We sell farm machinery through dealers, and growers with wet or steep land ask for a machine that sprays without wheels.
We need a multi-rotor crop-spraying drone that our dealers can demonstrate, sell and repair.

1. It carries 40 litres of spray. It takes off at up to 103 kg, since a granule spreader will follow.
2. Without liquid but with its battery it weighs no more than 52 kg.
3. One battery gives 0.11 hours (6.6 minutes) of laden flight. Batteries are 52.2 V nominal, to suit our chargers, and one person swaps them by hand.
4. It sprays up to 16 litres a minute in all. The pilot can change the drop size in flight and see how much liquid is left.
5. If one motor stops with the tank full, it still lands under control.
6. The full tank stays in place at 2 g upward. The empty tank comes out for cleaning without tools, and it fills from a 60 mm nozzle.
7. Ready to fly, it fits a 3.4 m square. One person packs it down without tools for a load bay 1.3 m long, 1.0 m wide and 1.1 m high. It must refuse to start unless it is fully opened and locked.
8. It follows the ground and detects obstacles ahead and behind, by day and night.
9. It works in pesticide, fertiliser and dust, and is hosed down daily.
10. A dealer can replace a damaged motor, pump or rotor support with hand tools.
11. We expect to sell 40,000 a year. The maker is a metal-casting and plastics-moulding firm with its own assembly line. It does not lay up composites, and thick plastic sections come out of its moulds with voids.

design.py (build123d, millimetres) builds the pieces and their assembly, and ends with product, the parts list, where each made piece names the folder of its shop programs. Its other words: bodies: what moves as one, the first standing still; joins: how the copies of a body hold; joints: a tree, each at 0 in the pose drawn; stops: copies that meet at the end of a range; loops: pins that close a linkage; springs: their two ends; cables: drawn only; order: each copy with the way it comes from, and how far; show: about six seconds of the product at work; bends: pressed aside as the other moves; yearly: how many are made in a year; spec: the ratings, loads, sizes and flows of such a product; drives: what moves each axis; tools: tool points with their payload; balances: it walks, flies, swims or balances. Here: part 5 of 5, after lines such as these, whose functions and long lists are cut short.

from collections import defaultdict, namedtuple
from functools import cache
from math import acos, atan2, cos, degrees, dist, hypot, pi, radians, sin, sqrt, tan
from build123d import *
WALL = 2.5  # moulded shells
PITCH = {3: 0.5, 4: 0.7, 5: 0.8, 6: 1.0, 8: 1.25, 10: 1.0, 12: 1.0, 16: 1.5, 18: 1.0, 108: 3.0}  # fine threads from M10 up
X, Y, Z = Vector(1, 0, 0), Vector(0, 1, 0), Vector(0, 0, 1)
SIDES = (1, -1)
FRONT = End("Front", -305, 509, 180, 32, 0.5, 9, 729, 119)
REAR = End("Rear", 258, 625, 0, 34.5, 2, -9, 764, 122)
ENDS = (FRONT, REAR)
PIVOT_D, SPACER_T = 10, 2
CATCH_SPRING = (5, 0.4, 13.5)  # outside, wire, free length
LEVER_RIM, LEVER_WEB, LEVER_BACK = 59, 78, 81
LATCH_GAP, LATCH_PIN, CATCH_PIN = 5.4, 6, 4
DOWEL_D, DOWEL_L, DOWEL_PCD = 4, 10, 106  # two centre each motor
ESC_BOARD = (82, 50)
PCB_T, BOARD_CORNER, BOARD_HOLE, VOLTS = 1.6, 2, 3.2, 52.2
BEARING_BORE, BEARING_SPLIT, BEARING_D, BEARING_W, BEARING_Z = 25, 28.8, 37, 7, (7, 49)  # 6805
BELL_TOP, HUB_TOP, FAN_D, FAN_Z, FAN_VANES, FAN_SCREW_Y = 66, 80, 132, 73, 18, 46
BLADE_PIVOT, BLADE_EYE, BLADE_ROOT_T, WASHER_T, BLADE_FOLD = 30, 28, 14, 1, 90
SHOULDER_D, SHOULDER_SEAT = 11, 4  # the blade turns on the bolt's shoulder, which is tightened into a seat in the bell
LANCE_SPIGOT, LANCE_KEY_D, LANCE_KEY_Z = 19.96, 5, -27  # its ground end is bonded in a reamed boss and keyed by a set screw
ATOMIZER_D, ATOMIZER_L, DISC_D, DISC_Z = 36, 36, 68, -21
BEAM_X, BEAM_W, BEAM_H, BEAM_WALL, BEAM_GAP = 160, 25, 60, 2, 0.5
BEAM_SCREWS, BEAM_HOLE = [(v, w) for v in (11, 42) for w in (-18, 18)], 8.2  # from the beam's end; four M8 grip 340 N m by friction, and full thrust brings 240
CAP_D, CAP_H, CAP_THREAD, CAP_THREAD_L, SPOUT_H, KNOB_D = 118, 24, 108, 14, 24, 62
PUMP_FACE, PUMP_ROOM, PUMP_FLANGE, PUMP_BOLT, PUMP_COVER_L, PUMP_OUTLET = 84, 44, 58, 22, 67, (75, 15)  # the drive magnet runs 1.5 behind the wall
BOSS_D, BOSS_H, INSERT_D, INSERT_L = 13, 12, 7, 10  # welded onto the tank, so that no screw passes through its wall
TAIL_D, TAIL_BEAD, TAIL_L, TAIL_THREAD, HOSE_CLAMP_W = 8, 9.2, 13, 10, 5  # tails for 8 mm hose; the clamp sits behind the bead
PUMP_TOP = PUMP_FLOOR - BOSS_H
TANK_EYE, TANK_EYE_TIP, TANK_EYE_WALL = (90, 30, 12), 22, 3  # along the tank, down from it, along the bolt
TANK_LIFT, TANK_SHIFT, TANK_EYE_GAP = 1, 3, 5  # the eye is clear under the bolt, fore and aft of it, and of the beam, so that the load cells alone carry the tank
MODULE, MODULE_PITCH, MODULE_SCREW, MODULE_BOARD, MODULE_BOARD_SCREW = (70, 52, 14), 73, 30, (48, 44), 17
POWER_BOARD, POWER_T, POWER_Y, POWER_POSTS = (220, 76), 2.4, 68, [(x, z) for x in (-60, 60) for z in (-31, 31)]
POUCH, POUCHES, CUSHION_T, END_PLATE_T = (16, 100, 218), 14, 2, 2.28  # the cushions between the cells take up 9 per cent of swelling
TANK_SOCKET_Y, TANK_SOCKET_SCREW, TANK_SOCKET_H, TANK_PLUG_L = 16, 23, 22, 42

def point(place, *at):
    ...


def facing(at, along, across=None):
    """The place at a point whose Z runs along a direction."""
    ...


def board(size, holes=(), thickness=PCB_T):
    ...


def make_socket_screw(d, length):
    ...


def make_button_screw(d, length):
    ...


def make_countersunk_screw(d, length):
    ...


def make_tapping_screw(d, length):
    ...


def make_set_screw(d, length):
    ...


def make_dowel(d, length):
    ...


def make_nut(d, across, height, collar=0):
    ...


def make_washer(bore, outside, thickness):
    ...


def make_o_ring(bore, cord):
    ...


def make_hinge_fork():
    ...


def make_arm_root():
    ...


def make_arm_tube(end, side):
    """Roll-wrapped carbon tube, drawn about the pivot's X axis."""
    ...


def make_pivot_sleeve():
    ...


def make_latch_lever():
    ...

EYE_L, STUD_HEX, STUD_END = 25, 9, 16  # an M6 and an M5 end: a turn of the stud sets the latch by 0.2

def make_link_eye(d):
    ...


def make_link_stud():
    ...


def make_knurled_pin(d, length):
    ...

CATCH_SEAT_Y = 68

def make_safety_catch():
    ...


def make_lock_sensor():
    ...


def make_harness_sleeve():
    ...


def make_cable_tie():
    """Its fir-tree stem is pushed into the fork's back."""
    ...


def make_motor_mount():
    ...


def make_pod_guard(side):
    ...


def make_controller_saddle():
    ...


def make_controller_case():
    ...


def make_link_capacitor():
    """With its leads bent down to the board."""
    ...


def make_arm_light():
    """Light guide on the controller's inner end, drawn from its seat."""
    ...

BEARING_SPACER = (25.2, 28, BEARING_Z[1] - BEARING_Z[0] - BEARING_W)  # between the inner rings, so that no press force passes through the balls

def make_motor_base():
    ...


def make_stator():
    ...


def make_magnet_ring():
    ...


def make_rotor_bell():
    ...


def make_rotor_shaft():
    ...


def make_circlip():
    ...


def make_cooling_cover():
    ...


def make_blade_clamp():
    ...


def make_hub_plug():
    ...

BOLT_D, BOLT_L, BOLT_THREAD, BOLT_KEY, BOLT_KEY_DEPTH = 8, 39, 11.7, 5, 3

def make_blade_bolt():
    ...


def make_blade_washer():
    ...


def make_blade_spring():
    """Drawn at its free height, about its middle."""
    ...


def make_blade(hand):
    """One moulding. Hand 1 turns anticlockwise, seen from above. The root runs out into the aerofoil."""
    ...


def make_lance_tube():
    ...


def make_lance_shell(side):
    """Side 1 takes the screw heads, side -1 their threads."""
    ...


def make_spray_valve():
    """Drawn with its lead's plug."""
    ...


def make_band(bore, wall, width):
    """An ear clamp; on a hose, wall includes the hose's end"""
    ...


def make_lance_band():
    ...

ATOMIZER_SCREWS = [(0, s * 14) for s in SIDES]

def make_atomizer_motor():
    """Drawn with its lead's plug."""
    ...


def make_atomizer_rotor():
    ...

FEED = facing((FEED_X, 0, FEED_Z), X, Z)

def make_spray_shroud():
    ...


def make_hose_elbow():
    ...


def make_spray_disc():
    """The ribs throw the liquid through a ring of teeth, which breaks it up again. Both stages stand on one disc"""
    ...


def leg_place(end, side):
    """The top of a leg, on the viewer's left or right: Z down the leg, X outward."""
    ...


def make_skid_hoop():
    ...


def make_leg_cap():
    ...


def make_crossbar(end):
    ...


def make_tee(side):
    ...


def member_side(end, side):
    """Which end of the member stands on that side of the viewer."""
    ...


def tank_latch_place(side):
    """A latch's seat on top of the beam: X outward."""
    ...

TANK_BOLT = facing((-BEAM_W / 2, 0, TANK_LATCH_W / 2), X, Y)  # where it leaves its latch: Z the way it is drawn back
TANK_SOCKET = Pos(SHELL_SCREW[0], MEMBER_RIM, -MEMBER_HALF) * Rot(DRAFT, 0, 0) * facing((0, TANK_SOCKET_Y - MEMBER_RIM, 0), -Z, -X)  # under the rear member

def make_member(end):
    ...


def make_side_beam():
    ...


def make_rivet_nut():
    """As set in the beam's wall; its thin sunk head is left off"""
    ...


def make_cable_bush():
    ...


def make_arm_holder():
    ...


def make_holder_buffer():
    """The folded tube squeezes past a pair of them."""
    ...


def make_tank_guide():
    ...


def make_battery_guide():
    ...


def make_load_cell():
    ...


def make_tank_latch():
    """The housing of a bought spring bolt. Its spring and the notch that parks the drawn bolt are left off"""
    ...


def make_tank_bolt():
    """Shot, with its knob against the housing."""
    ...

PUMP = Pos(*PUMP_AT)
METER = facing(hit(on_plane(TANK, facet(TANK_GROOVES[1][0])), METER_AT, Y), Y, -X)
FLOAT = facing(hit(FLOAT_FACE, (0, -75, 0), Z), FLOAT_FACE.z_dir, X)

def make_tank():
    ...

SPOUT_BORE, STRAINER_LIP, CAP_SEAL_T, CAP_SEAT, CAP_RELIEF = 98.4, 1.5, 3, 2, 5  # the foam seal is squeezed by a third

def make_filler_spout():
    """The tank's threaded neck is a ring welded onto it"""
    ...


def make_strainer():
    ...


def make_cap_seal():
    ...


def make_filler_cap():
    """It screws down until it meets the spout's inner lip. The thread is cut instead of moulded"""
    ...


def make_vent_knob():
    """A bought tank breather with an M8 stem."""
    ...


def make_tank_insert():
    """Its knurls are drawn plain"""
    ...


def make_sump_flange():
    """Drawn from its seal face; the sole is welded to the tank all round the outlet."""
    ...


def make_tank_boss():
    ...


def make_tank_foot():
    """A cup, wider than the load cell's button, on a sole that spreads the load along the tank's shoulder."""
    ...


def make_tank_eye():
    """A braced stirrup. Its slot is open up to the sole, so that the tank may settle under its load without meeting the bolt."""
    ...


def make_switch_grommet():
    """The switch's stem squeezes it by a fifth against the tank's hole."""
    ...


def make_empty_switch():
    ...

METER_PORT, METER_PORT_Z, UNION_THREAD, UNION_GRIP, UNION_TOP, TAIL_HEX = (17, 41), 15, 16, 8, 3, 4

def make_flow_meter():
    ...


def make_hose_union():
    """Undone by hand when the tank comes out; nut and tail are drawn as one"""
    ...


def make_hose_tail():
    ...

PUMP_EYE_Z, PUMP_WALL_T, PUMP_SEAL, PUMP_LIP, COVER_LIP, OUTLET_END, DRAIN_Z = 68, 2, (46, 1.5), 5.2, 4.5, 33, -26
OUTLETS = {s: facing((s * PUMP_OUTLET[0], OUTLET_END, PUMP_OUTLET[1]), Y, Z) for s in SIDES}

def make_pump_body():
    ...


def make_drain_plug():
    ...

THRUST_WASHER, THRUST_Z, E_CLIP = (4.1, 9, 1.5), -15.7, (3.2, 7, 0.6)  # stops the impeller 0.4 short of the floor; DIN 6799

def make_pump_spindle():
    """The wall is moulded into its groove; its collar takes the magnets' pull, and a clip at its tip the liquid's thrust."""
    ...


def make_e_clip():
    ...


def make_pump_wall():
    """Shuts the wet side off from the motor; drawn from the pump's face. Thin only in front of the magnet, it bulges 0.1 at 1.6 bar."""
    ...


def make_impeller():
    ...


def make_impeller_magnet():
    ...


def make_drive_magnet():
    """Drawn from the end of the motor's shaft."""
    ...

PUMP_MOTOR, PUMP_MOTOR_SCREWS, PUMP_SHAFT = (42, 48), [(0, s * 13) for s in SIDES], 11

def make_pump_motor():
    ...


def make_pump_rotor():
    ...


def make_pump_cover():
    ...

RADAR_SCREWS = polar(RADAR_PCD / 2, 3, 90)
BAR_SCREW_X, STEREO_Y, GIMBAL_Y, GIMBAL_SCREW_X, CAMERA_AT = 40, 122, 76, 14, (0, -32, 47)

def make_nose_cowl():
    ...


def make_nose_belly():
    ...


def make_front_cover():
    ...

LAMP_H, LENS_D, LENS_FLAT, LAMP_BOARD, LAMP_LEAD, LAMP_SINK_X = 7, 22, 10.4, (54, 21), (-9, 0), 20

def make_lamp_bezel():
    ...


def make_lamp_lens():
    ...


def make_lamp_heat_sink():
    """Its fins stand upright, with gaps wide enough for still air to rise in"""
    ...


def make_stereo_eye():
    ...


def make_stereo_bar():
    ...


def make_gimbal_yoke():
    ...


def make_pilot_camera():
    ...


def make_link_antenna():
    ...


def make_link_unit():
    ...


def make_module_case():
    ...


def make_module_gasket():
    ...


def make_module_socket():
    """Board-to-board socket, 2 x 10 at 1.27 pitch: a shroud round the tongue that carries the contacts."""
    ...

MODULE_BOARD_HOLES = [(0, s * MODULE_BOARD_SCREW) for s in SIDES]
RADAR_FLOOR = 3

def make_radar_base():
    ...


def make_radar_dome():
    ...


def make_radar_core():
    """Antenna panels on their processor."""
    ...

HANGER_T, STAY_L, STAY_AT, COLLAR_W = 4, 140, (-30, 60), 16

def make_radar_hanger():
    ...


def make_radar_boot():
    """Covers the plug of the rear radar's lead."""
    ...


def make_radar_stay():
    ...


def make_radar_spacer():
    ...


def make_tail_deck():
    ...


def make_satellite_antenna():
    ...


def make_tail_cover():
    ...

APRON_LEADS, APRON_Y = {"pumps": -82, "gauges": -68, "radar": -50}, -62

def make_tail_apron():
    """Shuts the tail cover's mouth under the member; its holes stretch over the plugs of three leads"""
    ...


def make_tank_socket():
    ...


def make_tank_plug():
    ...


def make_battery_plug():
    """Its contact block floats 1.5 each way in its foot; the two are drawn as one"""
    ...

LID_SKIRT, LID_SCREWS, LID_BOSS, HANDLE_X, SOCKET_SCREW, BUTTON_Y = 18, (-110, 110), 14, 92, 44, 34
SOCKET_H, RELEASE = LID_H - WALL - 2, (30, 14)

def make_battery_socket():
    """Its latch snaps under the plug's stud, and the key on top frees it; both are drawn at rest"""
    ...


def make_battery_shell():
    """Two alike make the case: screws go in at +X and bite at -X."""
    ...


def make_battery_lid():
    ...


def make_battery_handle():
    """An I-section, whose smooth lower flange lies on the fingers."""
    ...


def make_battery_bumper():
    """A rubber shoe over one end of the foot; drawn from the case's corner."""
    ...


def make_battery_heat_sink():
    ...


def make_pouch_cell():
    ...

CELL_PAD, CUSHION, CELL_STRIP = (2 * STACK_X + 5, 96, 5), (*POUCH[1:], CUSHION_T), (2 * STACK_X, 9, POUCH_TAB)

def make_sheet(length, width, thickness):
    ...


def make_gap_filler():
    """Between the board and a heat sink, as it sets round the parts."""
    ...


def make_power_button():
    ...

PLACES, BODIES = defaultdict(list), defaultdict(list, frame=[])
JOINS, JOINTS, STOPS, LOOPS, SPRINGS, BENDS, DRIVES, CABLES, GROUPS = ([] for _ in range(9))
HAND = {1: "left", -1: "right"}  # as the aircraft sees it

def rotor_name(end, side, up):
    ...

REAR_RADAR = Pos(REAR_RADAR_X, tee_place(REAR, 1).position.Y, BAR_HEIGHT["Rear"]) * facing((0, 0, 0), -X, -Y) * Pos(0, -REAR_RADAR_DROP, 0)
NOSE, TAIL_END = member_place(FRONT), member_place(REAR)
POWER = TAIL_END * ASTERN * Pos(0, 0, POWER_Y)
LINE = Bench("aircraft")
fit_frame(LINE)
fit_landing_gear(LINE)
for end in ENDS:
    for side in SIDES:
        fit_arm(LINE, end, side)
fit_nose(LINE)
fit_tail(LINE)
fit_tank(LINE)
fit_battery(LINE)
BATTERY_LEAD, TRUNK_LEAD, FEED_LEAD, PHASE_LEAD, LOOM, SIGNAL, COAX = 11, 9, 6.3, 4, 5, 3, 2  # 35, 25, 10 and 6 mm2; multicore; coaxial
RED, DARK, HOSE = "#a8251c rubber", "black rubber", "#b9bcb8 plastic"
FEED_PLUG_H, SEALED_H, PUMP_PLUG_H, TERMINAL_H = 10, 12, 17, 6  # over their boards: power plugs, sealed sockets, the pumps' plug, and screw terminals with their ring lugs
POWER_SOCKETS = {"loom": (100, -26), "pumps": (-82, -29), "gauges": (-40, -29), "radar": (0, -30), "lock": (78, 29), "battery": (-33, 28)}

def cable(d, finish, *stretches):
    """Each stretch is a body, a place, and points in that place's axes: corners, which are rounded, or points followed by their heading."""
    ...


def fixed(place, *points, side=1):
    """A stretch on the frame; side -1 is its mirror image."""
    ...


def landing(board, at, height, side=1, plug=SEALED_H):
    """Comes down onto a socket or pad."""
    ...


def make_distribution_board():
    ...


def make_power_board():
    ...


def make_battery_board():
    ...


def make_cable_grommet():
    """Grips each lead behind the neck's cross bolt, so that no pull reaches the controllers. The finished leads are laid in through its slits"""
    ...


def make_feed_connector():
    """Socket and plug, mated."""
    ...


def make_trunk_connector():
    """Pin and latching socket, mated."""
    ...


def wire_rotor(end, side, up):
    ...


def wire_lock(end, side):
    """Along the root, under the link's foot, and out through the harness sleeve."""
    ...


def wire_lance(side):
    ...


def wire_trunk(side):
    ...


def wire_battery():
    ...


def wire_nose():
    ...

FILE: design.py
def wire_tank():
    def into_plug(x, y):
        """Round the battery's foot, and up behind it."""
        return fixed(TAIL_END * TANK_SOCKET, (x, y, 200), (x, y, TANK_SOCKET_H + TANK_PLUG_L))

    def into_tail(socket):
        plug = PUMP_PLUG_H if socket == "pumps" else SEALED_H
        return fixed(POWER, (APRON_LEADS[socket], APRON_Y, plug + 18)), landing(POWER, POWER_SOCKETS[socket], plug + 18, plug=plug)

    for s in SIDES:
        back = PUMP_FACE + PUMP_WALL_T + PUMP_COVER_L - WALL
        cable(PHASE_LEAD, DARK, fixed(PUMP, (back, 12, 0), (back + 20, 12, 0), (back + 12, 70, 30), side=s), into_plug(-5 * s, 0))
    cable(SIGNAL, DARK, fixed(METER, (0, -31, 24), (0, -64, 24)), into_plug(0, -5))
    cable(SIGNAL, DARK, fixed(FLOAT, (0, 0, 7), (0, 0, 22)), fixed(Pos(), (-42, -30, 255.5), (-42, 110, 255.5)), into_plug(0, 5))
    for socket in ("pumps", "gauges"):
        cable(PHASE_LEAD, DARK, fixed(POWER, (APRON_LEADS[socket], APRON_Y, TANK_SOCKET_Y + 17.3 - POWER_Y)), *into_tail(socket))
    leg = fixed(leg_place(REAR, 1), (-26, 0, 290), (-19, 0, 130)), fixed(POWER, (APRON_LEADS["radar"], -120, -31), (APRON_LEADS["radar"], APRON_Y, -31))
    cable(PHASE_LEAD, DARK, fixed(REAR_RADAR, (0, 4, RADAR_FLOOR), (0, 4, -10), (0, 16, -38), (0, 16, -90), (30, 80, -104)), *leg, *into_tail("radar"))


for side in SIDES:
    for end in ENDS:
        for up in SIDES:
            wire_rotor(end, side, up)
        wire_lock(end, side)
    wire_lance(side)
    wire_trunk(side)
wire_nose()
wire_tank()
wire_battery()


def copies(piece, shape):
    return [place * shape for place in PLACES[piece]]


if __name__ == "__main__":
    assembly = Compound(children=[
        *copies("Front member", make_member(FRONT)),  # Front member
        *copies("Rear member", make_member(REAR)),  # Rear member
        *copies("Side beam", make_side_beam()),  # Side beam
        *copies("Arm holder", make_arm_holder()),  # Arm holder
        *copies("Tank guide", make_tank_guide()),  # Tank guide
        *copies("Battery guide", make_battery_guide()),  # Battery guide
        *copies("Skid hoop", make_skid_hoop()),  # Skid hoop
        *copies("Leg cap", make_leg_cap()),  # Leg cap
        *copies("Front crossbar", make_crossbar(FRONT)),  # Front crossbar
        *copies("Rear crossbar", make_crossbar(REAR)),  # Rear crossbar
        *copies("Tee plain half", make_tee(1)),  # Tee plain half
        *copies("Tee tapped half", make_tee(-1)),  # Tee tapped half
        *copies("Hinge fork", make_hinge_fork()),  # Hinge fork
        *copies("Arm root", make_arm_root()),  # Arm root
        *copies("Pivot sleeve", make_pivot_sleeve()),  # Pivot sleeve
        *copies("Latch lever", make_latch_lever()),  # Latch lever
        *copies("Foot eye", make_link_eye(6)),  # Foot eye
        *copies("Knee eye", make_link_eye(5)),  # Knee eye
        *copies("Safety catch", make_safety_catch()),  # Safety catch
        *copies("Catch spring", make_washer(CATCH_SPRING[0] - 2 * CATCH_SPRING[1], CATCH_SPRING[0], LEVER_WEB - CATCH_SEAT_Y)),  # Catch spring
        *copies("Motor mount", make_motor_mount()),  # Motor mount
        *copies("Pod guard left", make_pod_guard(1)),  # Pod guard left
        *copies("Pod guard right", make_pod_guard(-1)),  # Pod guard right
        *copies("Controller saddle", make_controller_saddle()),  # Controller saddle
        *copies("Controller case", make_controller_case()),  # Controller case
        *copies("Controller board", board(ESC_BOARD)),  # Controller board
        *copies("Red arm light", make_arm_light()),  # Red arm light
        *copies("Green arm light", make_arm_light()),  # Green arm light
        *copies("Motor base", make_motor_base()),  # Motor base
        *copies("Rotor bell", make_rotor_bell()),  # Rotor bell
        *copies("Rotor shaft", make_rotor_shaft()),  # Rotor shaft
        *copies("Bearing spacer", make_washer(*BEARING_SPACER)),  # Bearing spacer
        *copies("Cooling cover", make_cooling_cover()),  # Cooling cover
        *copies("Blade clamp", make_blade_clamp()),  # Blade clamp
        *copies("Blade bolt", make_blade_bolt()),  # Blade bolt
        *copies("Blade washer", make_blade_washer()),  # Blade washer
        *copies("Blade anticlockwise", make_blade(1)),  # Blade anticlockwise
        *copies("Blade clockwise", make_blade(-1)),  # Blade clockwise
        *copies("Lance tube", make_lance_tube()),  # Lance tube
        *copies("Lance shell", make_lance_shell(-1)),  # Lance shell
        *copies("Lance lid", make_lance_shell(1)),  # Lance lid
        *copies("Spray shroud", make_spray_shroud()),  # Spray shroud
        *copies("Spray disc", make_spray_disc()),  # Spray disc
        *copies("Tank", make_tank()),  # Tank
        *copies("Tank foot", make_tank_foot()),  # Tank foot
        *copies("Tank eye", make_tank_eye()),  # Tank eye
        *copies("Tank boss", make_tank_boss()),  # Tank boss
        *copies("Sump flange", make_sump_flange()),  # Sump flange
        *copies("Strainer", make_strainer()),  # Strainer
        *copies("Cap seal", make_cap_seal()),  # Cap seal
        *copies("Filler spout", make_filler_spout()),  # Filler spout
        *copies("Filler cap", make_filler_cap()),  # Filler cap
        *copies("Pump body", make_pump_body()),  # Pump body
        *copies("Pump wall", make_pump_wall()),  # Pump wall
        *copies("Impeller", make_impeller()),  # Impeller
        *copies("Pump cover", make_pump_cover()),  # Pump cover
        *copies("Nose cowl", make_nose_cowl()),  # Nose cowl
        *copies("Nose belly", make_nose_belly()),  # Nose belly
        *copies("Front cover", make_front_cover()),  # Front cover
        *copies("Lamp bezel", make_lamp_bezel()),  # Lamp bezel
        *copies("Lamp lens", make_lamp_lens()),  # Lamp lens
        *copies("Lamp board", board(LAMP_BOARD, [(0, 0)])),  # Lamp board
        *copies("Distribution board", make_distribution_board()),  # Distribution board
        *copies("Module case", make_module_case()),  # Module case
        *copies("Module gasket", make_module_gasket()),  # Module gasket
        *copies("Spray board", board(MODULE_BOARD, MODULE_BOARD_HOLES)),  # Spray board
        *copies("Avionics board", board(MODULE_BOARD, MODULE_BOARD_HOLES)),  # Avionics board
        *copies("Radio board", board(MODULE_BOARD, MODULE_BOARD_HOLES)),  # Radio board
        *copies("Radar base", make_radar_base()),  # Radar base
        *copies("Radar dome", make_radar_dome()),  # Radar dome
        *copies("Radar hanger", make_radar_hanger()),  # Radar hanger
        *copies("Radar stay", make_radar_stay()),  # Radar stay
        *copies("Tail deck", make_tail_deck()),  # Tail deck
        *copies("Tail cover", make_tail_cover()),  # Tail cover
        *copies("Tail apron", make_tail_apron()),  # Tail apron
        *copies("Power board", make_power_board()),  # Power board
        *copies("Battery shell", make_battery_shell()),  # Battery shell
        *copies("Battery lid", make_battery_lid()),  # Battery lid
        *copies("Battery handle", make_battery_handle()),  # Battery handle
        *copies("Battery bumper", make_battery_bumper()),  # Battery bumper
        *copies("Cell pad", make_sheet(*CELL_PAD)),  # Cell pad
        *copies("Battery heat sink", make_battery_heat_sink()),  # Battery heat sink
        *copies("End plate", make_sheet(*POUCH[1:], END_PLATE_T)),  # End plate
        *copies("Cell strip", make_sheet(*CELL_STRIP)),  # Cell strip
        *copies("Cell cushion", make_sheet(*CUSHION)),  # Cell cushion
        *copies("Battery board", make_battery_board()),  # Battery board
        *copies("Front left arm tube", make_arm_tube(FRONT, -1)),  # Front left arm tube
        *copies("Front right arm tube", make_arm_tube(FRONT, 1)),  # Front right arm tube
        *copies("Rear left arm tube", make_arm_tube(REAR, 1)),  # Rear left arm tube
        *copies("Rear right arm tube", make_arm_tube(REAR, -1)),  # Rear right arm tube
        *copies("Stator", make_stator()),  # Stator
        *copies("Magnet ring", make_magnet_ring()),  # Magnet ring
        *copies("Bearing outer ring", make_washer(BEARING_SPLIT + 0.1, BEARING_D, BEARING_W)),  # Bearing outer ring
        *copies("Bearing inner ring", make_washer(BEARING_BORE, BEARING_SPLIT, BEARING_W)),  # Bearing inner ring
        *copies("Circlip", make_circlip()),  # Circlip
        *copies("Blade spring", make_blade_spring()),  # Blade spring
        *copies("Hub plug", make_hub_plug()),  # Hub plug
        *copies("Harness sleeve", make_harness_sleeve()),  # Harness sleeve
        *copies("Lock sensor", make_lock_sensor()),  # Lock sensor
        *copies("Spray valve", make_spray_valve()),  # Spray valve
        *copies("Hose tail", make_hose_tail()),  # Hose tail
        *copies("Hose union", make_hose_union()),  # Hose union
        *copies("Hose elbow", make_hose_elbow()),  # Hose elbow
        *copies("Atomizer motor", make_atomizer_motor()),  # Atomizer motor
        *copies("Atomizer rotor", make_atomizer_rotor()),  # Atomizer rotor
        *copies("Pump motor", make_pump_motor()),  # Pump motor
        *copies("Pump rotor", make_pump_rotor()),  # Pump rotor
        *copies("Drive magnet", make_drive_magnet()),  # Drive magnet
        *copies("Impeller magnet", make_impeller_magnet()),  # Impeller magnet
        *copies("Pump spindle", make_pump_spindle()),  # Pump spindle
        *copies("Thrust washer", make_washer(*THRUST_WASHER)),  # Thrust washer
        *copies("Spindle clip", make_e_clip()),  # Spindle clip
        *copies("Pump seal", make_o_ring(*PUMP_SEAL)),  # Pump seal
        *copies("Sump seal", make_o_ring(28, 2)),  # Sump seal
        *copies("Drain plug", make_drain_plug()),  # Drain plug
        *copies("Tank insert", make_tank_insert()),  # Tank insert
        *copies("Empty switch", make_empty_switch()),  # Empty switch
        *copies("Flow meter", make_flow_meter()),  # Flow meter
        *copies("Vent knob", make_vent_knob()),  # Vent knob
        *copies("Load cell", make_load_cell()),  # Load cell
        *copies("Tank latch", make_tank_latch()),  # Tank latch
        *copies("Tank bolt", make_tank_bolt()),  # Tank bolt
        *copies("Radar core", make_radar_core()),  # Radar core
        *copies("Radar spacer", make_radar_spacer()),  # Radar spacer
        *copies("Radar boot", make_radar_boot()),  # Radar boot
        *copies("Stereo camera", make_stereo_eye()),  # Stereo camera
        *copies("Stereo bar", make_stereo_bar()),  # Stereo bar
        *copies("Gimbal yoke", make_gimbal_yoke()),  # Gimbal yoke
        *copies("Pilot camera", make_pilot_camera()),  # Pilot camera
        *copies("Link antenna", make_link_antenna()),  # Link antenna
        *copies("Link unit", make_link_unit()),  # Link unit
        *copies("Satellite antenna", make_satellite_antenna()),  # Satellite antenna
        *copies("Module socket", make_module_socket()),  # Module socket
        *copies("Lamp heat sink", make_lamp_heat_sink()),  # Lamp heat sink
        *copies("Crush sleeve", make_washer(BEAM_HOLE, 13, BEAM_W - 2 * BEAM_WALL)),  # Crush sleeve
        *copies("Cable bush", make_cable_bush()),  # Cable bush
        *copies("Cable grommet", make_cable_grommet()),  # Cable grommet
        *copies("Feed connector", make_feed_connector()),  # Feed connector
        *copies("Trunk connector", make_trunk_connector()),  # Trunk connector
        *copies("Link capacitor", make_link_capacitor()),  # Link capacitor
        *copies("Cable tie", make_cable_tie()),  # Cable tie
        *copies("Link stud", make_link_stud()),  # Link stud
        *copies("Link pin", make_knurled_pin(LATCH_PIN, 22)),  # Link pin
        *copies("Catch pin", make_knurled_pin(CATCH_PIN, 20)),  # Catch pin
        *copies("Rivet nut", make_rivet_nut()),  # Rivet nut
        *copies("Holder buffer", make_holder_buffer()),  # Holder buffer
        *copies("Hose clamp", make_band(TAIL_D, 1.8, HOSE_CLAMP_W)),  # Hose clamp
        *copies("Lance band", make_lance_band()),  # Lance band
        *copies("Switch grommet", make_switch_grommet()),  # Switch grommet
        *copies("Handle washer", make_washer(4.3, 20, 2)),  # Handle washer
        *copies("Battery plug", make_battery_plug()),  # Battery plug
        *copies("Battery socket", make_battery_socket()),  # Battery socket
        *copies("Tank socket", make_tank_socket()),  # Tank socket
        *copies("Tank plug", make_tank_plug()),  # Tank plug
        *copies("Pouch cell", make_pouch_cell()),  # Pouch cell
        *copies("Gap filler", make_gap_filler()),  # Gap filler
        *copies("Power button", make_power_button()),  # Power button
        *copies("Pivot spacer", make_washer(10.5, 20, SPACER_T)),  # Pivot spacer
        *copies("Washer M6", make_washer(6.4, 16, 1.6)),  # Washer M6
        *copies("Washer M8", make_washer(8.4, 16, 1.6)),  # Washer M8
        *copies("Dowel pin 4x10", make_dowel(DOWEL_D, DOWEL_L)),  # Dowel pin 4x10
        *copies("Lock nut M5", make_nut(5, 8, 4.7, 1.5)),  # Lock nut M5
        *copies("Lock nut M8", make_nut(8, 13, 6.8, 2.4)),  # Lock nut M8
        *copies("Thin nut M6", make_nut(6, 10, 3.2)),  # Thin nut M6
        *copies("Thin nut M8", make_nut(8, 13, 4)),  # Thin nut M8
        *copies("Thin nut M12", make_nut(12, 18, 6)),  # Thin nut M12
        *copies("Button screw M3x6", make_button_screw(3, 6)),  # Button screw M3x6
        *copies("Button screw M3x8", make_button_screw(3, 8)),  # Button screw M3x8
        *copies("Button screw M4x8", make_button_screw(4, 8)),  # Button screw M4x8
        *copies("Button screw M4x10", make_button_screw(4, 10)),  # Button screw M4x10
        *copies("Button screw M4x12", make_button_screw(4, 12)),  # Button screw M4x12
        *copies("Button screw M5x35", make_button_screw(5, 35)),  # Button screw M5x35
        *copies("Button screw M5x40", make_button_screw(5, 40)),  # Button screw M5x40
        *copies("Button screw M6x12", make_button_screw(6, 12)),  # Button screw M6x12
        *copies("Button screw M8x45", make_button_screw(8, 45)),  # Button screw M8x45
        *copies("Countersunk screw M6x20", make_countersunk_screw(6, 20)),  # Countersunk screw M6x20
        *copies("Socket screw M4x14", make_socket_screw(4, 14)),  # Socket screw M4x14
        *copies("Socket screw M4x20", make_socket_screw(4, 20)),  # Socket screw M4x20
        *copies("Socket screw M4x30", make_socket_screw(4, 30)),  # Socket screw M4x30
        *copies("Socket screw M5x16", make_socket_screw(5, 16)),  # Socket screw M5x16
        *copies("Socket screw M5x70", make_socket_screw(5, 70)),  # Socket screw M5x70
        *copies("Set screw M5x8", make_set_screw(LANCE_KEY_D, 8)),  # Set screw M5x8
        *copies("Tapping screw 2.9x9.5", make_tapping_screw(2.9, 9.5)),  # Tapping screw 2.9x9.5
        *copies("Tapping screw 2.9x13", make_tapping_screw(2.9, 13)),  # Tapping screw 2.9x13
        *copies("Tapping screw 4.2x13", make_tapping_screw(4.2, 13)),  # Tapping screw 4.2x13
        *copies("Tapping screw 4.2x16", make_tapping_screw(4.2, 16)),  # Tapping screw 4.2x16
    ])

# ---------------------------------------------------------------- product

CAST, WROUGHT, WETTED, SHELL = "aluminium A380", "aluminium 6061-T6", "PP-GF30", "PC-ABS"
NYLON = "PA6-GF30"
BLACK, GREY, MASK, BLACK_PAINT, BLACK_ANODISED = "#1f2124 plastic", "#8f959c plastic", "#1d5a38 plastic", "#222428 paint", "#1c1e21 anodised aluminium"
MAIN_MOTOR = "frameless outrunner motor 10033, 48 rpm/V, 52 V 4000 W"
ATOMIZER_MOTOR = "sealed brushless motor 36 mm with its driver and a sealed 10 mm plug, 52 V 400 W, 14000 rpm"
PUMP_DRIVE = "brushless motor 42 mm with its driver, 52 V 100 W, 9000 rpm"
GIMBAL = "pilot camera on a one-axis gimbal servo, 5 V 3 W"
SPRING_BOLT = "flanged spring bolt with knob and rest position, 8 mm stainless bolt, 16 mm stroke, 10 to 25 N"


def made(folder, material, finish, **more):
    return {"folder": folder, "material": material, "finish": finish, **more}


def bought(name, grams, finish=BLACK, material="PA6", **more):
    return {"bought": name, "grams": grams, "finish": finish, "material": material, **more}


def thread(d, start, length, male=False, place=Location()):
    return {"male": male, "d": d, "pitch": PITCH[d], "from": point(place, *start), "to": point(place, Vector(start) + Z * length)}


def spinning(turns, spraying):
    pose = {rotor_name(end, side, up): 360 * turns * up * member_side(end, side) for end in ENDS for side in SIDES for up in SIDES}
    return pose | {f"{hand} {unit}": 720 * spraying for hand in HAND.values() for unit in ("pump", "atomizer")}


product = {
    "name": "Coaxial crop-spraying drone, 40 litres",
    "yearly": 40000,
    "pieces": {
        "Front member": made("front_member", CAST, BLACK_PAINT),
        "Rear member": made("rear_member", CAST, BLACK_PAINT),
        "Side beam": made("side_beam", WROUGHT, BLACK_ANODISED),
        "Arm holder": made("arm_holder", NYLON, BLACK),
        "Tank guide": made("tank_guide", NYLON, BLACK),
        "Battery guide": made("battery_guide", NYLON, BLACK),
        "Skid hoop": made("skid_hoop", WROUGHT, BLACK_ANODISED),
        "Leg cap": made("leg_cap", CAST, BLACK_PAINT),
        "Front crossbar": made("front_crossbar", WROUGHT, BLACK_ANODISED),
        "Rear crossbar": made("rear_crossbar", WROUGHT, BLACK_ANODISED),
        "Tee plain half": made("tee_plain_half", CAST, BLACK_PAINT),
        "Tee tapped half": made("tee_tapped_half", CAST, BLACK_PAINT),
        "Hinge fork": made("hinge_fork", WROUGHT, BLACK_ANODISED),
        "Arm root": made("arm_root", CAST, BLACK_PAINT),
        "Pivot sleeve": made("pivot_sleeve", "bolt steel 23MnB4", "zinc steel"),
        "Latch lever": made("latch_lever", CAST, "#34373c paint"),
        "Foot eye": made("foot_eye", "alloy steel 42CrMo4", "zinc steel", threads=[thread(6, (0, 0, EYE_L), -13, place=facing((0, 0, 0), X))]),
        "Knee eye": made("knee_eye", "alloy steel 42CrMo4", "zinc steel", threads=[thread(5, (0, 0, EYE_L), -13, place=facing((0, 0, 0), X))]),
        "Safety catch": made("safety_catch", CAST, "#34373c paint"),
        "Catch spring": made("catch_spring", "stainless spring steel 301", "stainless steel"),
        "Motor mount": made("motor_mount", CAST, BLACK_PAINT),
        "Pod guard left": made("pod_guard_left", "PA6", BLACK),
        "Pod guard right": made("pod_guard_right", "PA6", BLACK),
        "Controller saddle": made("controller_saddle", NYLON, BLACK),
        "Controller case": made("controller_case", CAST, BLACK_PAINT),
        "Controller board": made("controller_board", "FR4", MASK),
        "Red arm light": made("arm_light", "PC", "#e0402a plastic"),
        "Green arm light": made("arm_light", "PC", "#45d078 plastic"),
        "Motor base": made("motor_base", CAST, BLACK_PAINT),
        "Rotor bell": made("rotor_bell", CAST, BLACK_PAINT, threads=[thread(8, (s * BLADE_PIVOT, 0, HUB_TOP - SHOULDER_SEAT), -13) for s in SIDES]),
        "Rotor shaft": made("rotor_shaft", "stainless steel 420", "stainless steel"),
        "Bearing spacer": made("bearing_spacer", WROUGHT, "aluminium"),
        "Cooling cover": made("cooling_cover", NYLON, BLACK),
        "Blade clamp": made("blade_clamp", CAST, BLACK_PAINT),
        "Blade bolt": made("blade_bolt", "bolt steel 23MnB4", "zinc steel", threads=[thread(8, (0, 0, -BOLT_L), BOLT_THREAD, True)]),
        "Blade washer": made("blade_washer", "PET", BLACK),
        "Blade anticlockwise": made("blade_anticlockwise", NYLON, "#eceef0 paint"),
        "Blade clockwise": made("blade_clockwise", NYLON, "#eceef0 paint"),
        "Lance tube": made("lance_tube", "stainless steel 304", "stainless steel"),
        "Lance shell": made("lance_shell", "PA6", BLACK),
        "Lance lid": made("lance_lid", "PA6", BLACK),
        "Spray shroud": made("spray_shroud", WETTED, BLACK, threads=[thread(TAIL_THREAD, (0, 0, 0), -7.5, place=FEED)]),
        "Spray disc": made("spray_disc", "PPS-GF40", BLACK),
        "Tank": made("tank", "HDPE", "#cfd1d0 plastic"),
        "Tank foot": made("tank_foot", "HDPE", BLACK),
        "Tank eye": made("tank_eye", "HDPE", BLACK),
        "Tank boss": made("tank_boss", "HDPE", "#cfd1d0 plastic"),
        "Sump flange": made("sump_flange", "HDPE", BLACK),
        "Strainer": made("strainer", "PP", BLACK),
        "Cap seal": made("cap_seal", "foam", "black rubber"),
        "Filler spout": made("filler_spout", "HDPE", "#cfd1d0 plastic", threads=[thread(CAP_THREAD, (0, 0, 0), -CAP_THREAD_L, True)]),
        "Filler cap": made("filler_cap", "PP", BLACK, threads=[thread(CAP_THREAD, (0, 0, -CAP_THREAD_L), CAP_THREAD_L + CAP_SEAT - CAP_RELIEF)]),
        "Pump body": made("pump_body", WETTED, BLACK, threads=[thread(TAIL_THREAD, (0, 0, 0), -7.5, place=outlet) for outlet in OUTLETS.values()]),
        "Pump wall": made("pump_wall", "PPS-GF40", BLACK),
        "Impeller": made("impeller", "PPS-GF40", BLACK),
        "Pump cover": made("pump_cover", NYLON, BLACK),
        "Nose cowl": made("nose_cowl", SHELL, GREY),
        "Nose belly": made("nose_belly", SHELL, GREY),
        "Front cover": made("front_cover", SHELL, GREY),
        "Lamp bezel": made("lamp_bezel", "PC", "#34373c plastic"),
        "Lamp lens": made("lamp_lens", "PC", "clear"),
        "Lamp board": made("lamp_board", "FR4", "white plastic"),
        "Distribution board": made("distribution_board", "FR4", MASK),
        "Module case": made("module_case", CAST, BLACK_PAINT),
        "Module gasket": made("module_gasket", "silicone", "black rubber"),
        "Spray board": made("spray_board", "FR4", MASK),
        "Avionics board": made("avionics_board", "FR4", MASK),
        "Radio board": made("radio_board", "FR4", MASK),
        "Radar base": made("radar_base", CAST, "#4a4e55 paint"),
        "Radar dome": made("radar_dome", "ASA", GREY),
        "Radar hanger": made("radar_hanger", CAST, BLACK_PAINT),
        "Radar stay": made("radar_stay", CAST, BLACK_PAINT),
        "Tail deck": made("tail_deck", SHELL, GREY),
        "Tail cover": made("tail_cover", SHELL, GREY),
        "Tail apron": made("tail_apron", "rubber EPDM", "black rubber"),
        "Power board": made("power_board", "FR4", MASK),
        "Battery shell": made("battery_shell", "PC-ABS V0", "#3d4043 plastic"),
        "Battery lid": made("battery_lid", "PC-ABS V0", "#3d4043 plastic"),
        "Battery handle": made("battery_handle", NYLON, BLACK),
        "Battery bumper": made("battery_bumper", "rubber EPDM", "black rubber"),
        "Cell pad": made("cell_pad", "foam", "black rubber"),
        "Battery heat sink": made("battery_heat_sink", WROUGHT, "aluminium"),
        "End plate": made("end_plate", "aluminium 5052-H32", "aluminium"),
        "Cell strip": made("cell_strip", "foam", "black rubber"),
        "Cell cushion": made("cell_cushion", "foam", "black rubber"),
        "Battery board": made("battery_board", "FR4", MASK),
        "Front left arm tube": bought("roll-wrapped carbon fibre tube 50 x 2, cut and drilled", 245, "#26282c plastic", "carbon fibre"),
        "Front right arm tube": bought("roll-wrapped carbon fibre tube 50 x 2, cut and drilled", 245, "#26282c plastic", "carbon fibre"),
        "Rear left arm tube": bought("roll-wrapped carbon fibre tube 50 x 2, cut and drilled", 262, "#26282c plastic", "carbon fibre"),
        "Rear right arm tube": bought("roll-wrapped carbon fibre tube 50 x 2, cut and drilled", 262, "#26282c plastic", "carbon fibre"),

        "Stator": bought(MAIN_MOTOR, 850, "copper", "steel"),
        "Magnet ring": bought(MAIN_MOTOR, 330, "#2b2e33 paint", "steel"),
        "Bearing outer ring": {"bought": "BEARING 6805"},
        "Bearing inner ring": {"bought": "BEARING 6805"},
        "Circlip": bought("circlip DIN 471 25 x 1.2", 2, "stainless steel", "stainless spring steel 301", flexible=True),
        "Blade spring": bought("disc spring DIN 2093 C 22.5", 1.4, "stainless steel", "stainless spring steel 301", flexible=True),
        "Hub plug": bought("blanking plug for a 25 mm hole", 1, "black rubber", "rubber EPDM"),
        "Harness sleeve": bought("corrugated cable sleeve, 23 mm bore", 5, "black rubber", "rubber EPDM"),
        "Lock sensor": bought("flat inductive proximity sensor 16 x 8 x 4.7, sealed, 12 V 0.1 W, NPN", 3),
        "Spray valve": bought("in-line solenoid valve 12 V 4 W, normally closed, 8 l/min, with a sealed 6 mm plug", 72),
        "Hose tail": bought("tail for 8 mm hose, M10 x 1 with seal", 2, material="PP", threads=[thread(TAIL_THREAD, (0, 0, 0), -6, True)]),
        "Hose union": bought("tail for 8 mm hose with a knurled union nut M16 x 1.5 and seal", 4, material="PP", threads=[thread(UNION_THREAD, (0, 0, 0), -UNION_GRIP)]),
        "Hose elbow": bought("elbow with a tail for 8 mm hose, M10 x 1 with seal", 3, material="PP", threads=[thread(TAIL_THREAD, (0, 0, 0), -6, True)]),
        "Atomizer motor": bought(ATOMIZER_MOTOR, 143, "aluminium", "aluminium", threads=[thread(3, (x, y, 0), 6.5) for x, y in ATOMIZER_SCREWS]),
        "Atomizer rotor": bought(ATOMIZER_MOTOR, 40, "stainless steel", "stainless steel 304", threads=[thread(3, (0, 0, DISC_Z), 8)]),
        "Pump motor": bought(PUMP_DRIVE, 200, "aluminium", "aluminium", threads=[thread(3, (x, y, PUMP_MOTOR[1]), -7) for x, y in PUMP_MOTOR_SCREWS]),
        "Pump rotor": bought(PUMP_DRIVE, 65, "stainless steel", "stainless steel 304", threads=[thread(3, (0, 0, -PUMP_SHAFT), 8)]),
        "Drive magnet": bought("disc magnet coupling half, 32 mm, for a 6 mm D shaft", 30, "nickel", "steel"),
        "Impeller magnet": bought("encapsulated multipole ring magnet 32 x 14 x 4", 18),
        "Pump spindle": bought("ceramic pump spindle 4 x 20", 1, "white plastic", "ceramic"),
        "Thrust washer": bought("ceramic thrust washer 4.1 x 9 x 1.5", 0.3, "white plastic", "ceramic"),
        "Spindle clip": {"bought": "DIN6799 3.2", "material": "stainless spring steel 301"},
        "Pump seal": {"bought": "ORING 46x1.5", "material": "rubber FKM"},
        "Sump seal": {"bought": "ORING 28x2", "material": "rubber FKM"},
        "Drain plug": bought("drain plug M18 x 1 with seal", 9, material="PP", threads=[thread(18, (0, 0, 0), -10, True)]),
        "Tank insert": bought("closed-end knurled mould-in insert M4 x 10", 2, "stainless steel", "stainless steel 316", threads=[thread(4, (0, 0, 0), 1.5 - INSERT_L)]),
        "Empty switch": bought("float switch with a barbed 16 mm stem", 12, material="PP"),
        "Flow meter": bought("two-channel electromagnetic flow meter 12 V, 0.3 to 12 l/min", 170, material="PPS-GF40",
                             threads=[thread(UNION_THREAD, (0, 0, METER_PORT[1]), -UNION_GRIP - 1, True, facing((a * METER_PORT[0], 0, METER_PORT_Z), s * Y)) for a in SIDES for s in SIDES]),
        "Vent knob": bought("tank breather valve M8 with its seal", 25, material="PP", threads=[thread(8, (0, 0, 0), -8, True)]),
        "Load cell": bought("beam load cell 50 kg with load button", 65, "black anodised aluminium", "aluminium"),
        "Tank latch": bought(SPRING_BOLT, 22, BLACK_ANODISED, "aluminium"),
        "Tank bolt": bought(SPRING_BOLT, 20, "blackened steel", "stainless steel 304"),
        "Radar core": bought("phased-array radar module 12 V 12 W", 280, "#2f6b45 plastic", threads=[thread(4, (x, y, 0), 9) for x, y in RADAR_SCREWS]),
        "Radar spacer": bought("hexagon spacer M4 x 140, tapped at both ends", 15, BLACK_ANODISED, "aluminium", threads=[thread(4, (0, 0, 0), 10), thread(4, (0, 0, STAY_L), -10)]),
        "Radar boot": bought("rubber connector boot for a 4 mm lead", 12, "black rubber", "rubber EPDM"),
        "Stereo camera": bought("panel camera module M12, 5 V", 12, "#34373c plastic", threads=[thread(12, (0, 0, 0), -16, True)]),
        "Stereo bar": bought("stereo camera module 5 V 2 W", 85, "#34373c plastic", threads=[thread(3, (s * BAR_SCREW_X, 0, 0), 6) for s in SIDES]),
        "Gimbal yoke": bought(GIMBAL, 70, threads=[thread(3, (s * GIMBAL_SCREW_X, 0, 0), 6.5) for s in SIDES]),
        "Pilot camera": bought(GIMBAL, 55),
        "Link antenna": bought("2.4 and 5.8 GHz rod antenna, M8 stud", 14, threads=[thread(8, (0, 0, 0), -9, True)]),
        "Link unit": bought("sealed vision computer with 1 W video and control modem, 2.4 and 5.8 GHz, CAN, 12 V 15 W", 120, BLACK_ANODISED, "aluminium"),
        "Satellite antenna": bought("helical RTK antenna, M8 stud", 30, "#a9aeb4 plastic", threads=[thread(8, (0, 0, 0), -9, True)]),
        "Module socket": bought("board-to-board socket 2 x 10, 1.27 pitch, tinned tails", 1),
        "Lamp heat sink": bought("finned heat sink 13 x 30 x 20 with insulating thermal adhesive", 7, BLACK_ANODISED, "aluminium"),
        "Crush sleeve": bought("plain steel spacer 8.2 x 13 x 21", 13, "zinc steel", "steel"),
        "Cable bush": bought("push-in cable grommet for an 8 mm hole", 1, "black rubber", "rubber EPDM"),
        "Cable grommet": made("cable_grommet", "rubber EPDM", "black rubber"),
        "Feed connector": bought("sealed keyed two-pole power connector 80 V 90 A, 18 pitch, tinned tails", 9, "#e8b020 plastic"),
        "Trunk connector": bought("sealed single-pole power connector 80 V 170 A, tinned tail", 8, "#e8b020 plastic"),
        "Link capacitor": bought("axial hybrid polymer capacitor 270 uF 80 V, 20 A ripple, tinned leads", 6, "aluminium", "aluminium"),
        "Cable tie": bought("push-mount cable tie 4.8 wide, fir-tree stem for a 5 mm hole", 1, flexible=True),
        "Link stud": bought("hexagon adapter stud M6 and M5, class 8.8", 9, "zinc steel", "steel", threads=[thread(d, (0, 0, s * STUD_HEX / 2), s * STUD_END, True) for d, s in ((6, -1), (5, 1))]),
        "Link pin": bought("pin 6 x 22, one end knurled", 5, "stainless steel", "stainless steel 420"),
        "Catch pin": bought("pin 4 x 20, one end knurled", 2, "stainless steel", "stainless steel 420"),
        "Rivet nut": bought("flush knurled blind rivet nut M4", 1, "zinc steel", "steel", set=True, threads=[thread(4, (0, 0, 0), -7)]),
        "Holder buffer": bought("push-in rubber buffer 9 x 4.2, barbed stem", 0.4, "black rubber", "rubber EPDM"),
        "Hose clamp": bought("stepless ear clamp 12.3", 1, "stainless steel", "stainless steel 304"),
        "Lance band": bought("open-ended ear clamp 28.6", 6, "blackened steel", "stainless steel 304", flexible=True),
        "Switch grommet": bought("tank grommet 16 in a 20 mm hole", 2, "black rubber", "rubber FKM"),
        "Handle washer": bought("wide washer 4.3 x 20 x 2", 5, "zinc steel", "steel"),
        "Battery plug": bought("floating 12-blade battery plug 60 V 400 A with 4 data pins and guide pins", 90),
        "Battery socket": bought("12-way blade battery socket 60 V 400 A with 4 data contacts, latch and release key", 110, threads=[thread(3, (s * SOCKET_SCREW, 0, SOCKET_H), -7) for s in SIDES]),
        "Tank socket": bought("sealed 12-way push-pull socket 60 V 5 A in an angled housing", 30),
        "Tank plug": bought("sealed 12-way push-pull plug 60 V 5 A", 25),
        "Pouch cell": bought("lithium pouch cell 3.73 V 30 Ah, 11.5 C, 15 C for 10 s", 760, "aluminium", "aluminium"),
        "Gap filler": bought("insulating thermal gap pad, 3 W/m K", 35, "#7d8fa8 rubber", "silicone"),
        "Power button": bought("sealed push button M12, 60 V 0.1 A", 8, threads=[thread(12, (0, 0, 0), -12, True)]),
        "Pivot spacer": {"bought": "NYLON M10"},
        "Washer M6": bought("wide washer 6.4 x 16 x 1.6", 2, "zinc steel", "steel"),
        "Washer M8": {"bought": "ISO7089 M8"},
        "Dowel pin 4x10": {"bought": "ISO8734 4x10"},
        "Lock nut M5": {"bought": "ISO7040 M5"},
        "Lock nut M8": {"bought": "ISO7040 M8"},
        "Thin nut M6": {"bought": "ISO4035 M6"},
        "Thin nut M8": {"bought": "ISO4035 M8"},
        "Thin nut M12": {"bought": "ISO4035 M12x1"},
        "Button screw M3x6": {"bought": "ISO7380 M3x6"},
        "Button screw M3x8": {"bought": "ISO7380 M3x8"},
        "Button screw M4x8": {"bought": "ISO7380 M4x8"},
        "Button screw M4x10": {"bought": "ISO7380 M4x10"},
        "Button screw M4x12": {"bought": "ISO7380 M4x12"},
        "Button screw M5x35": {"bought": "ISO7380 M5x35"},
        "Button screw M5x40": {"bought": "ISO7380 M5x40"},
        "Button screw M6x12": {"bought": "ISO7380 M6x12"},
        "Button screw M8x45": {"bought": "ISO7380 M8x45"},
        "Countersunk screw M6x20": {"bought": "ISO10642 M6x20"},
        "Socket screw M4x14": {"bought": "ISO4762 M4x14"},
        "Socket screw M4x20": {"bought": "ISO4762 M4x20"},
        "Socket screw M4x30": {"bought": "ISO4762 M4x30"},
        "Socket screw M5x16": {"bought": "ISO4762 M5x16"},
        "Socket screw M5x70": {"bought": "ISO4762 M5x70"},
        "Set screw M5x8": {"bought": "ISO4026 M5x8"},
        "Tapping screw 2.9x9.5": {"bought": "TAPPING 2.9x9.5"},
        "Tapping screw 2.9x13": {"bought": "TAPPING 2.9x13"},
        "Tapping screw 4.2x13": {"bought": "TAPPING 4.2x13"},
        "Tapping screw 4.2x16": {"bought": "TAPPING 4.2x16"},
    },
    "bodies": BODIES,
    "joins": JOINS,  # every machine screw also has thread-locking compound, which is left off the list
    "joints": JOINTS,
    "stops": STOPS,
    "loops": LOOPS,
    "springs": SPRINGS,
    "bends": BENDS,
    "drives": DRIVES,
    "tools": [{"on": "Tank-1", "at": [0, -60, 540], "payload_kg": 40}],
    "balances": True,
    # 52.2 V (58.8 V full), 260 A in laden flight, held to 400 A by the flight controller: cells, battery board, socket, plug, power board.
    #   No fuse lies in this rail. The button on the lid works the battery board's switches, which pre-charge the rail first. In flight they open on a short circuit only:
    #   heat and a low cell are reported over CAN, by the plug's data pins, and the aircraft lands.
    #   Power board: a 10 mm2 pair to each of the four rear controllers, and a 25 mm2 pair through each beam to the distribution board, which feeds the four front ones.
    #   Each controller: three 6 mm2 phase leads from screw terminals to its stator, 85 A peak, without encoder or brake; a four-core CAN lead back to the board that feeds it.
    #   Arms and trunks unplug at the boards, and the lances' leads also at their valves and atomizers.
    #   Through fuses on the power board: two pumps (5 A, by the tank's plug) and two atomizers (10 A), drivers built in, each with its speed signal from the spray module.
    # 12 V, 4 A, from a converter on the power board: rear radar, flow meter, rear lock sensors, and the two valves (switched there, with a diode each).
    # 12 V, 4 A, from one on the distribution board: front radar, lamps, front lock sensors, link unit.
    # 5 V, 4 A, from a second one there: cameras, gimbal, load cells, and the three modules that plug into the board.
    #   If either fails, diodes and a standby regulator keep the link unit, the avionics module and the radio module alive from the tail's 12 V.
    # Signals: load cells to the spray module; lock sensors to the avionics module, which starts no rotor while an arm is unlocked; float, meter and CAN by a loom in each beam;
    #   satellite antennas by coaxial leads to the radio module; link antennas and cameras to the link unit. The remote control stops the motors.
    "cables": CABLES,  # the grey ones are the six spray hoses
    "order": GROUPS + LINE.steps,
    "show": [
        {"move": spinning(2, 0) | {"camera tilt": 70}, "seconds": 2, "steady": True},
        {"move": spinning(6, 4) | {"camera tilt": 20}, "light": True, "seconds": 4, "steady": True},
    ],
    "spec": {
        "size": [None, None, 820], "grams": 52000, "volts": VOLTS, "watts": 13500, "run_hours": 0.11,
        "loads": [{"on": "Tank-1", "newtons": 400}, {"on": "Motor mount-1", "newtons": 250, "way": [0, 0, 1]},  # a full tank; a quarter of 103 kg at take-off
                  {"on": "Tank bolt-1", "newtons": 430, "way": [0, 0, 1], "at": point(tank_latch_place(1) * TANK_BOLT, 0, 0, -TANK_EYE_GAP - TANK_EYE[2] / 2)}],  # its half of a full tank at 2 g upward
        "flows": [{"of": "water", "bar": 1, "in": point(PUMP, 0, 0, PUMP_TOP - 3), "out": point(PUMP, s * PUMP_OUTLET[0], OUTLET_END - 2, PUMP_OUTLET[1]), "bore": 5} for s in SIDES],
    },
}
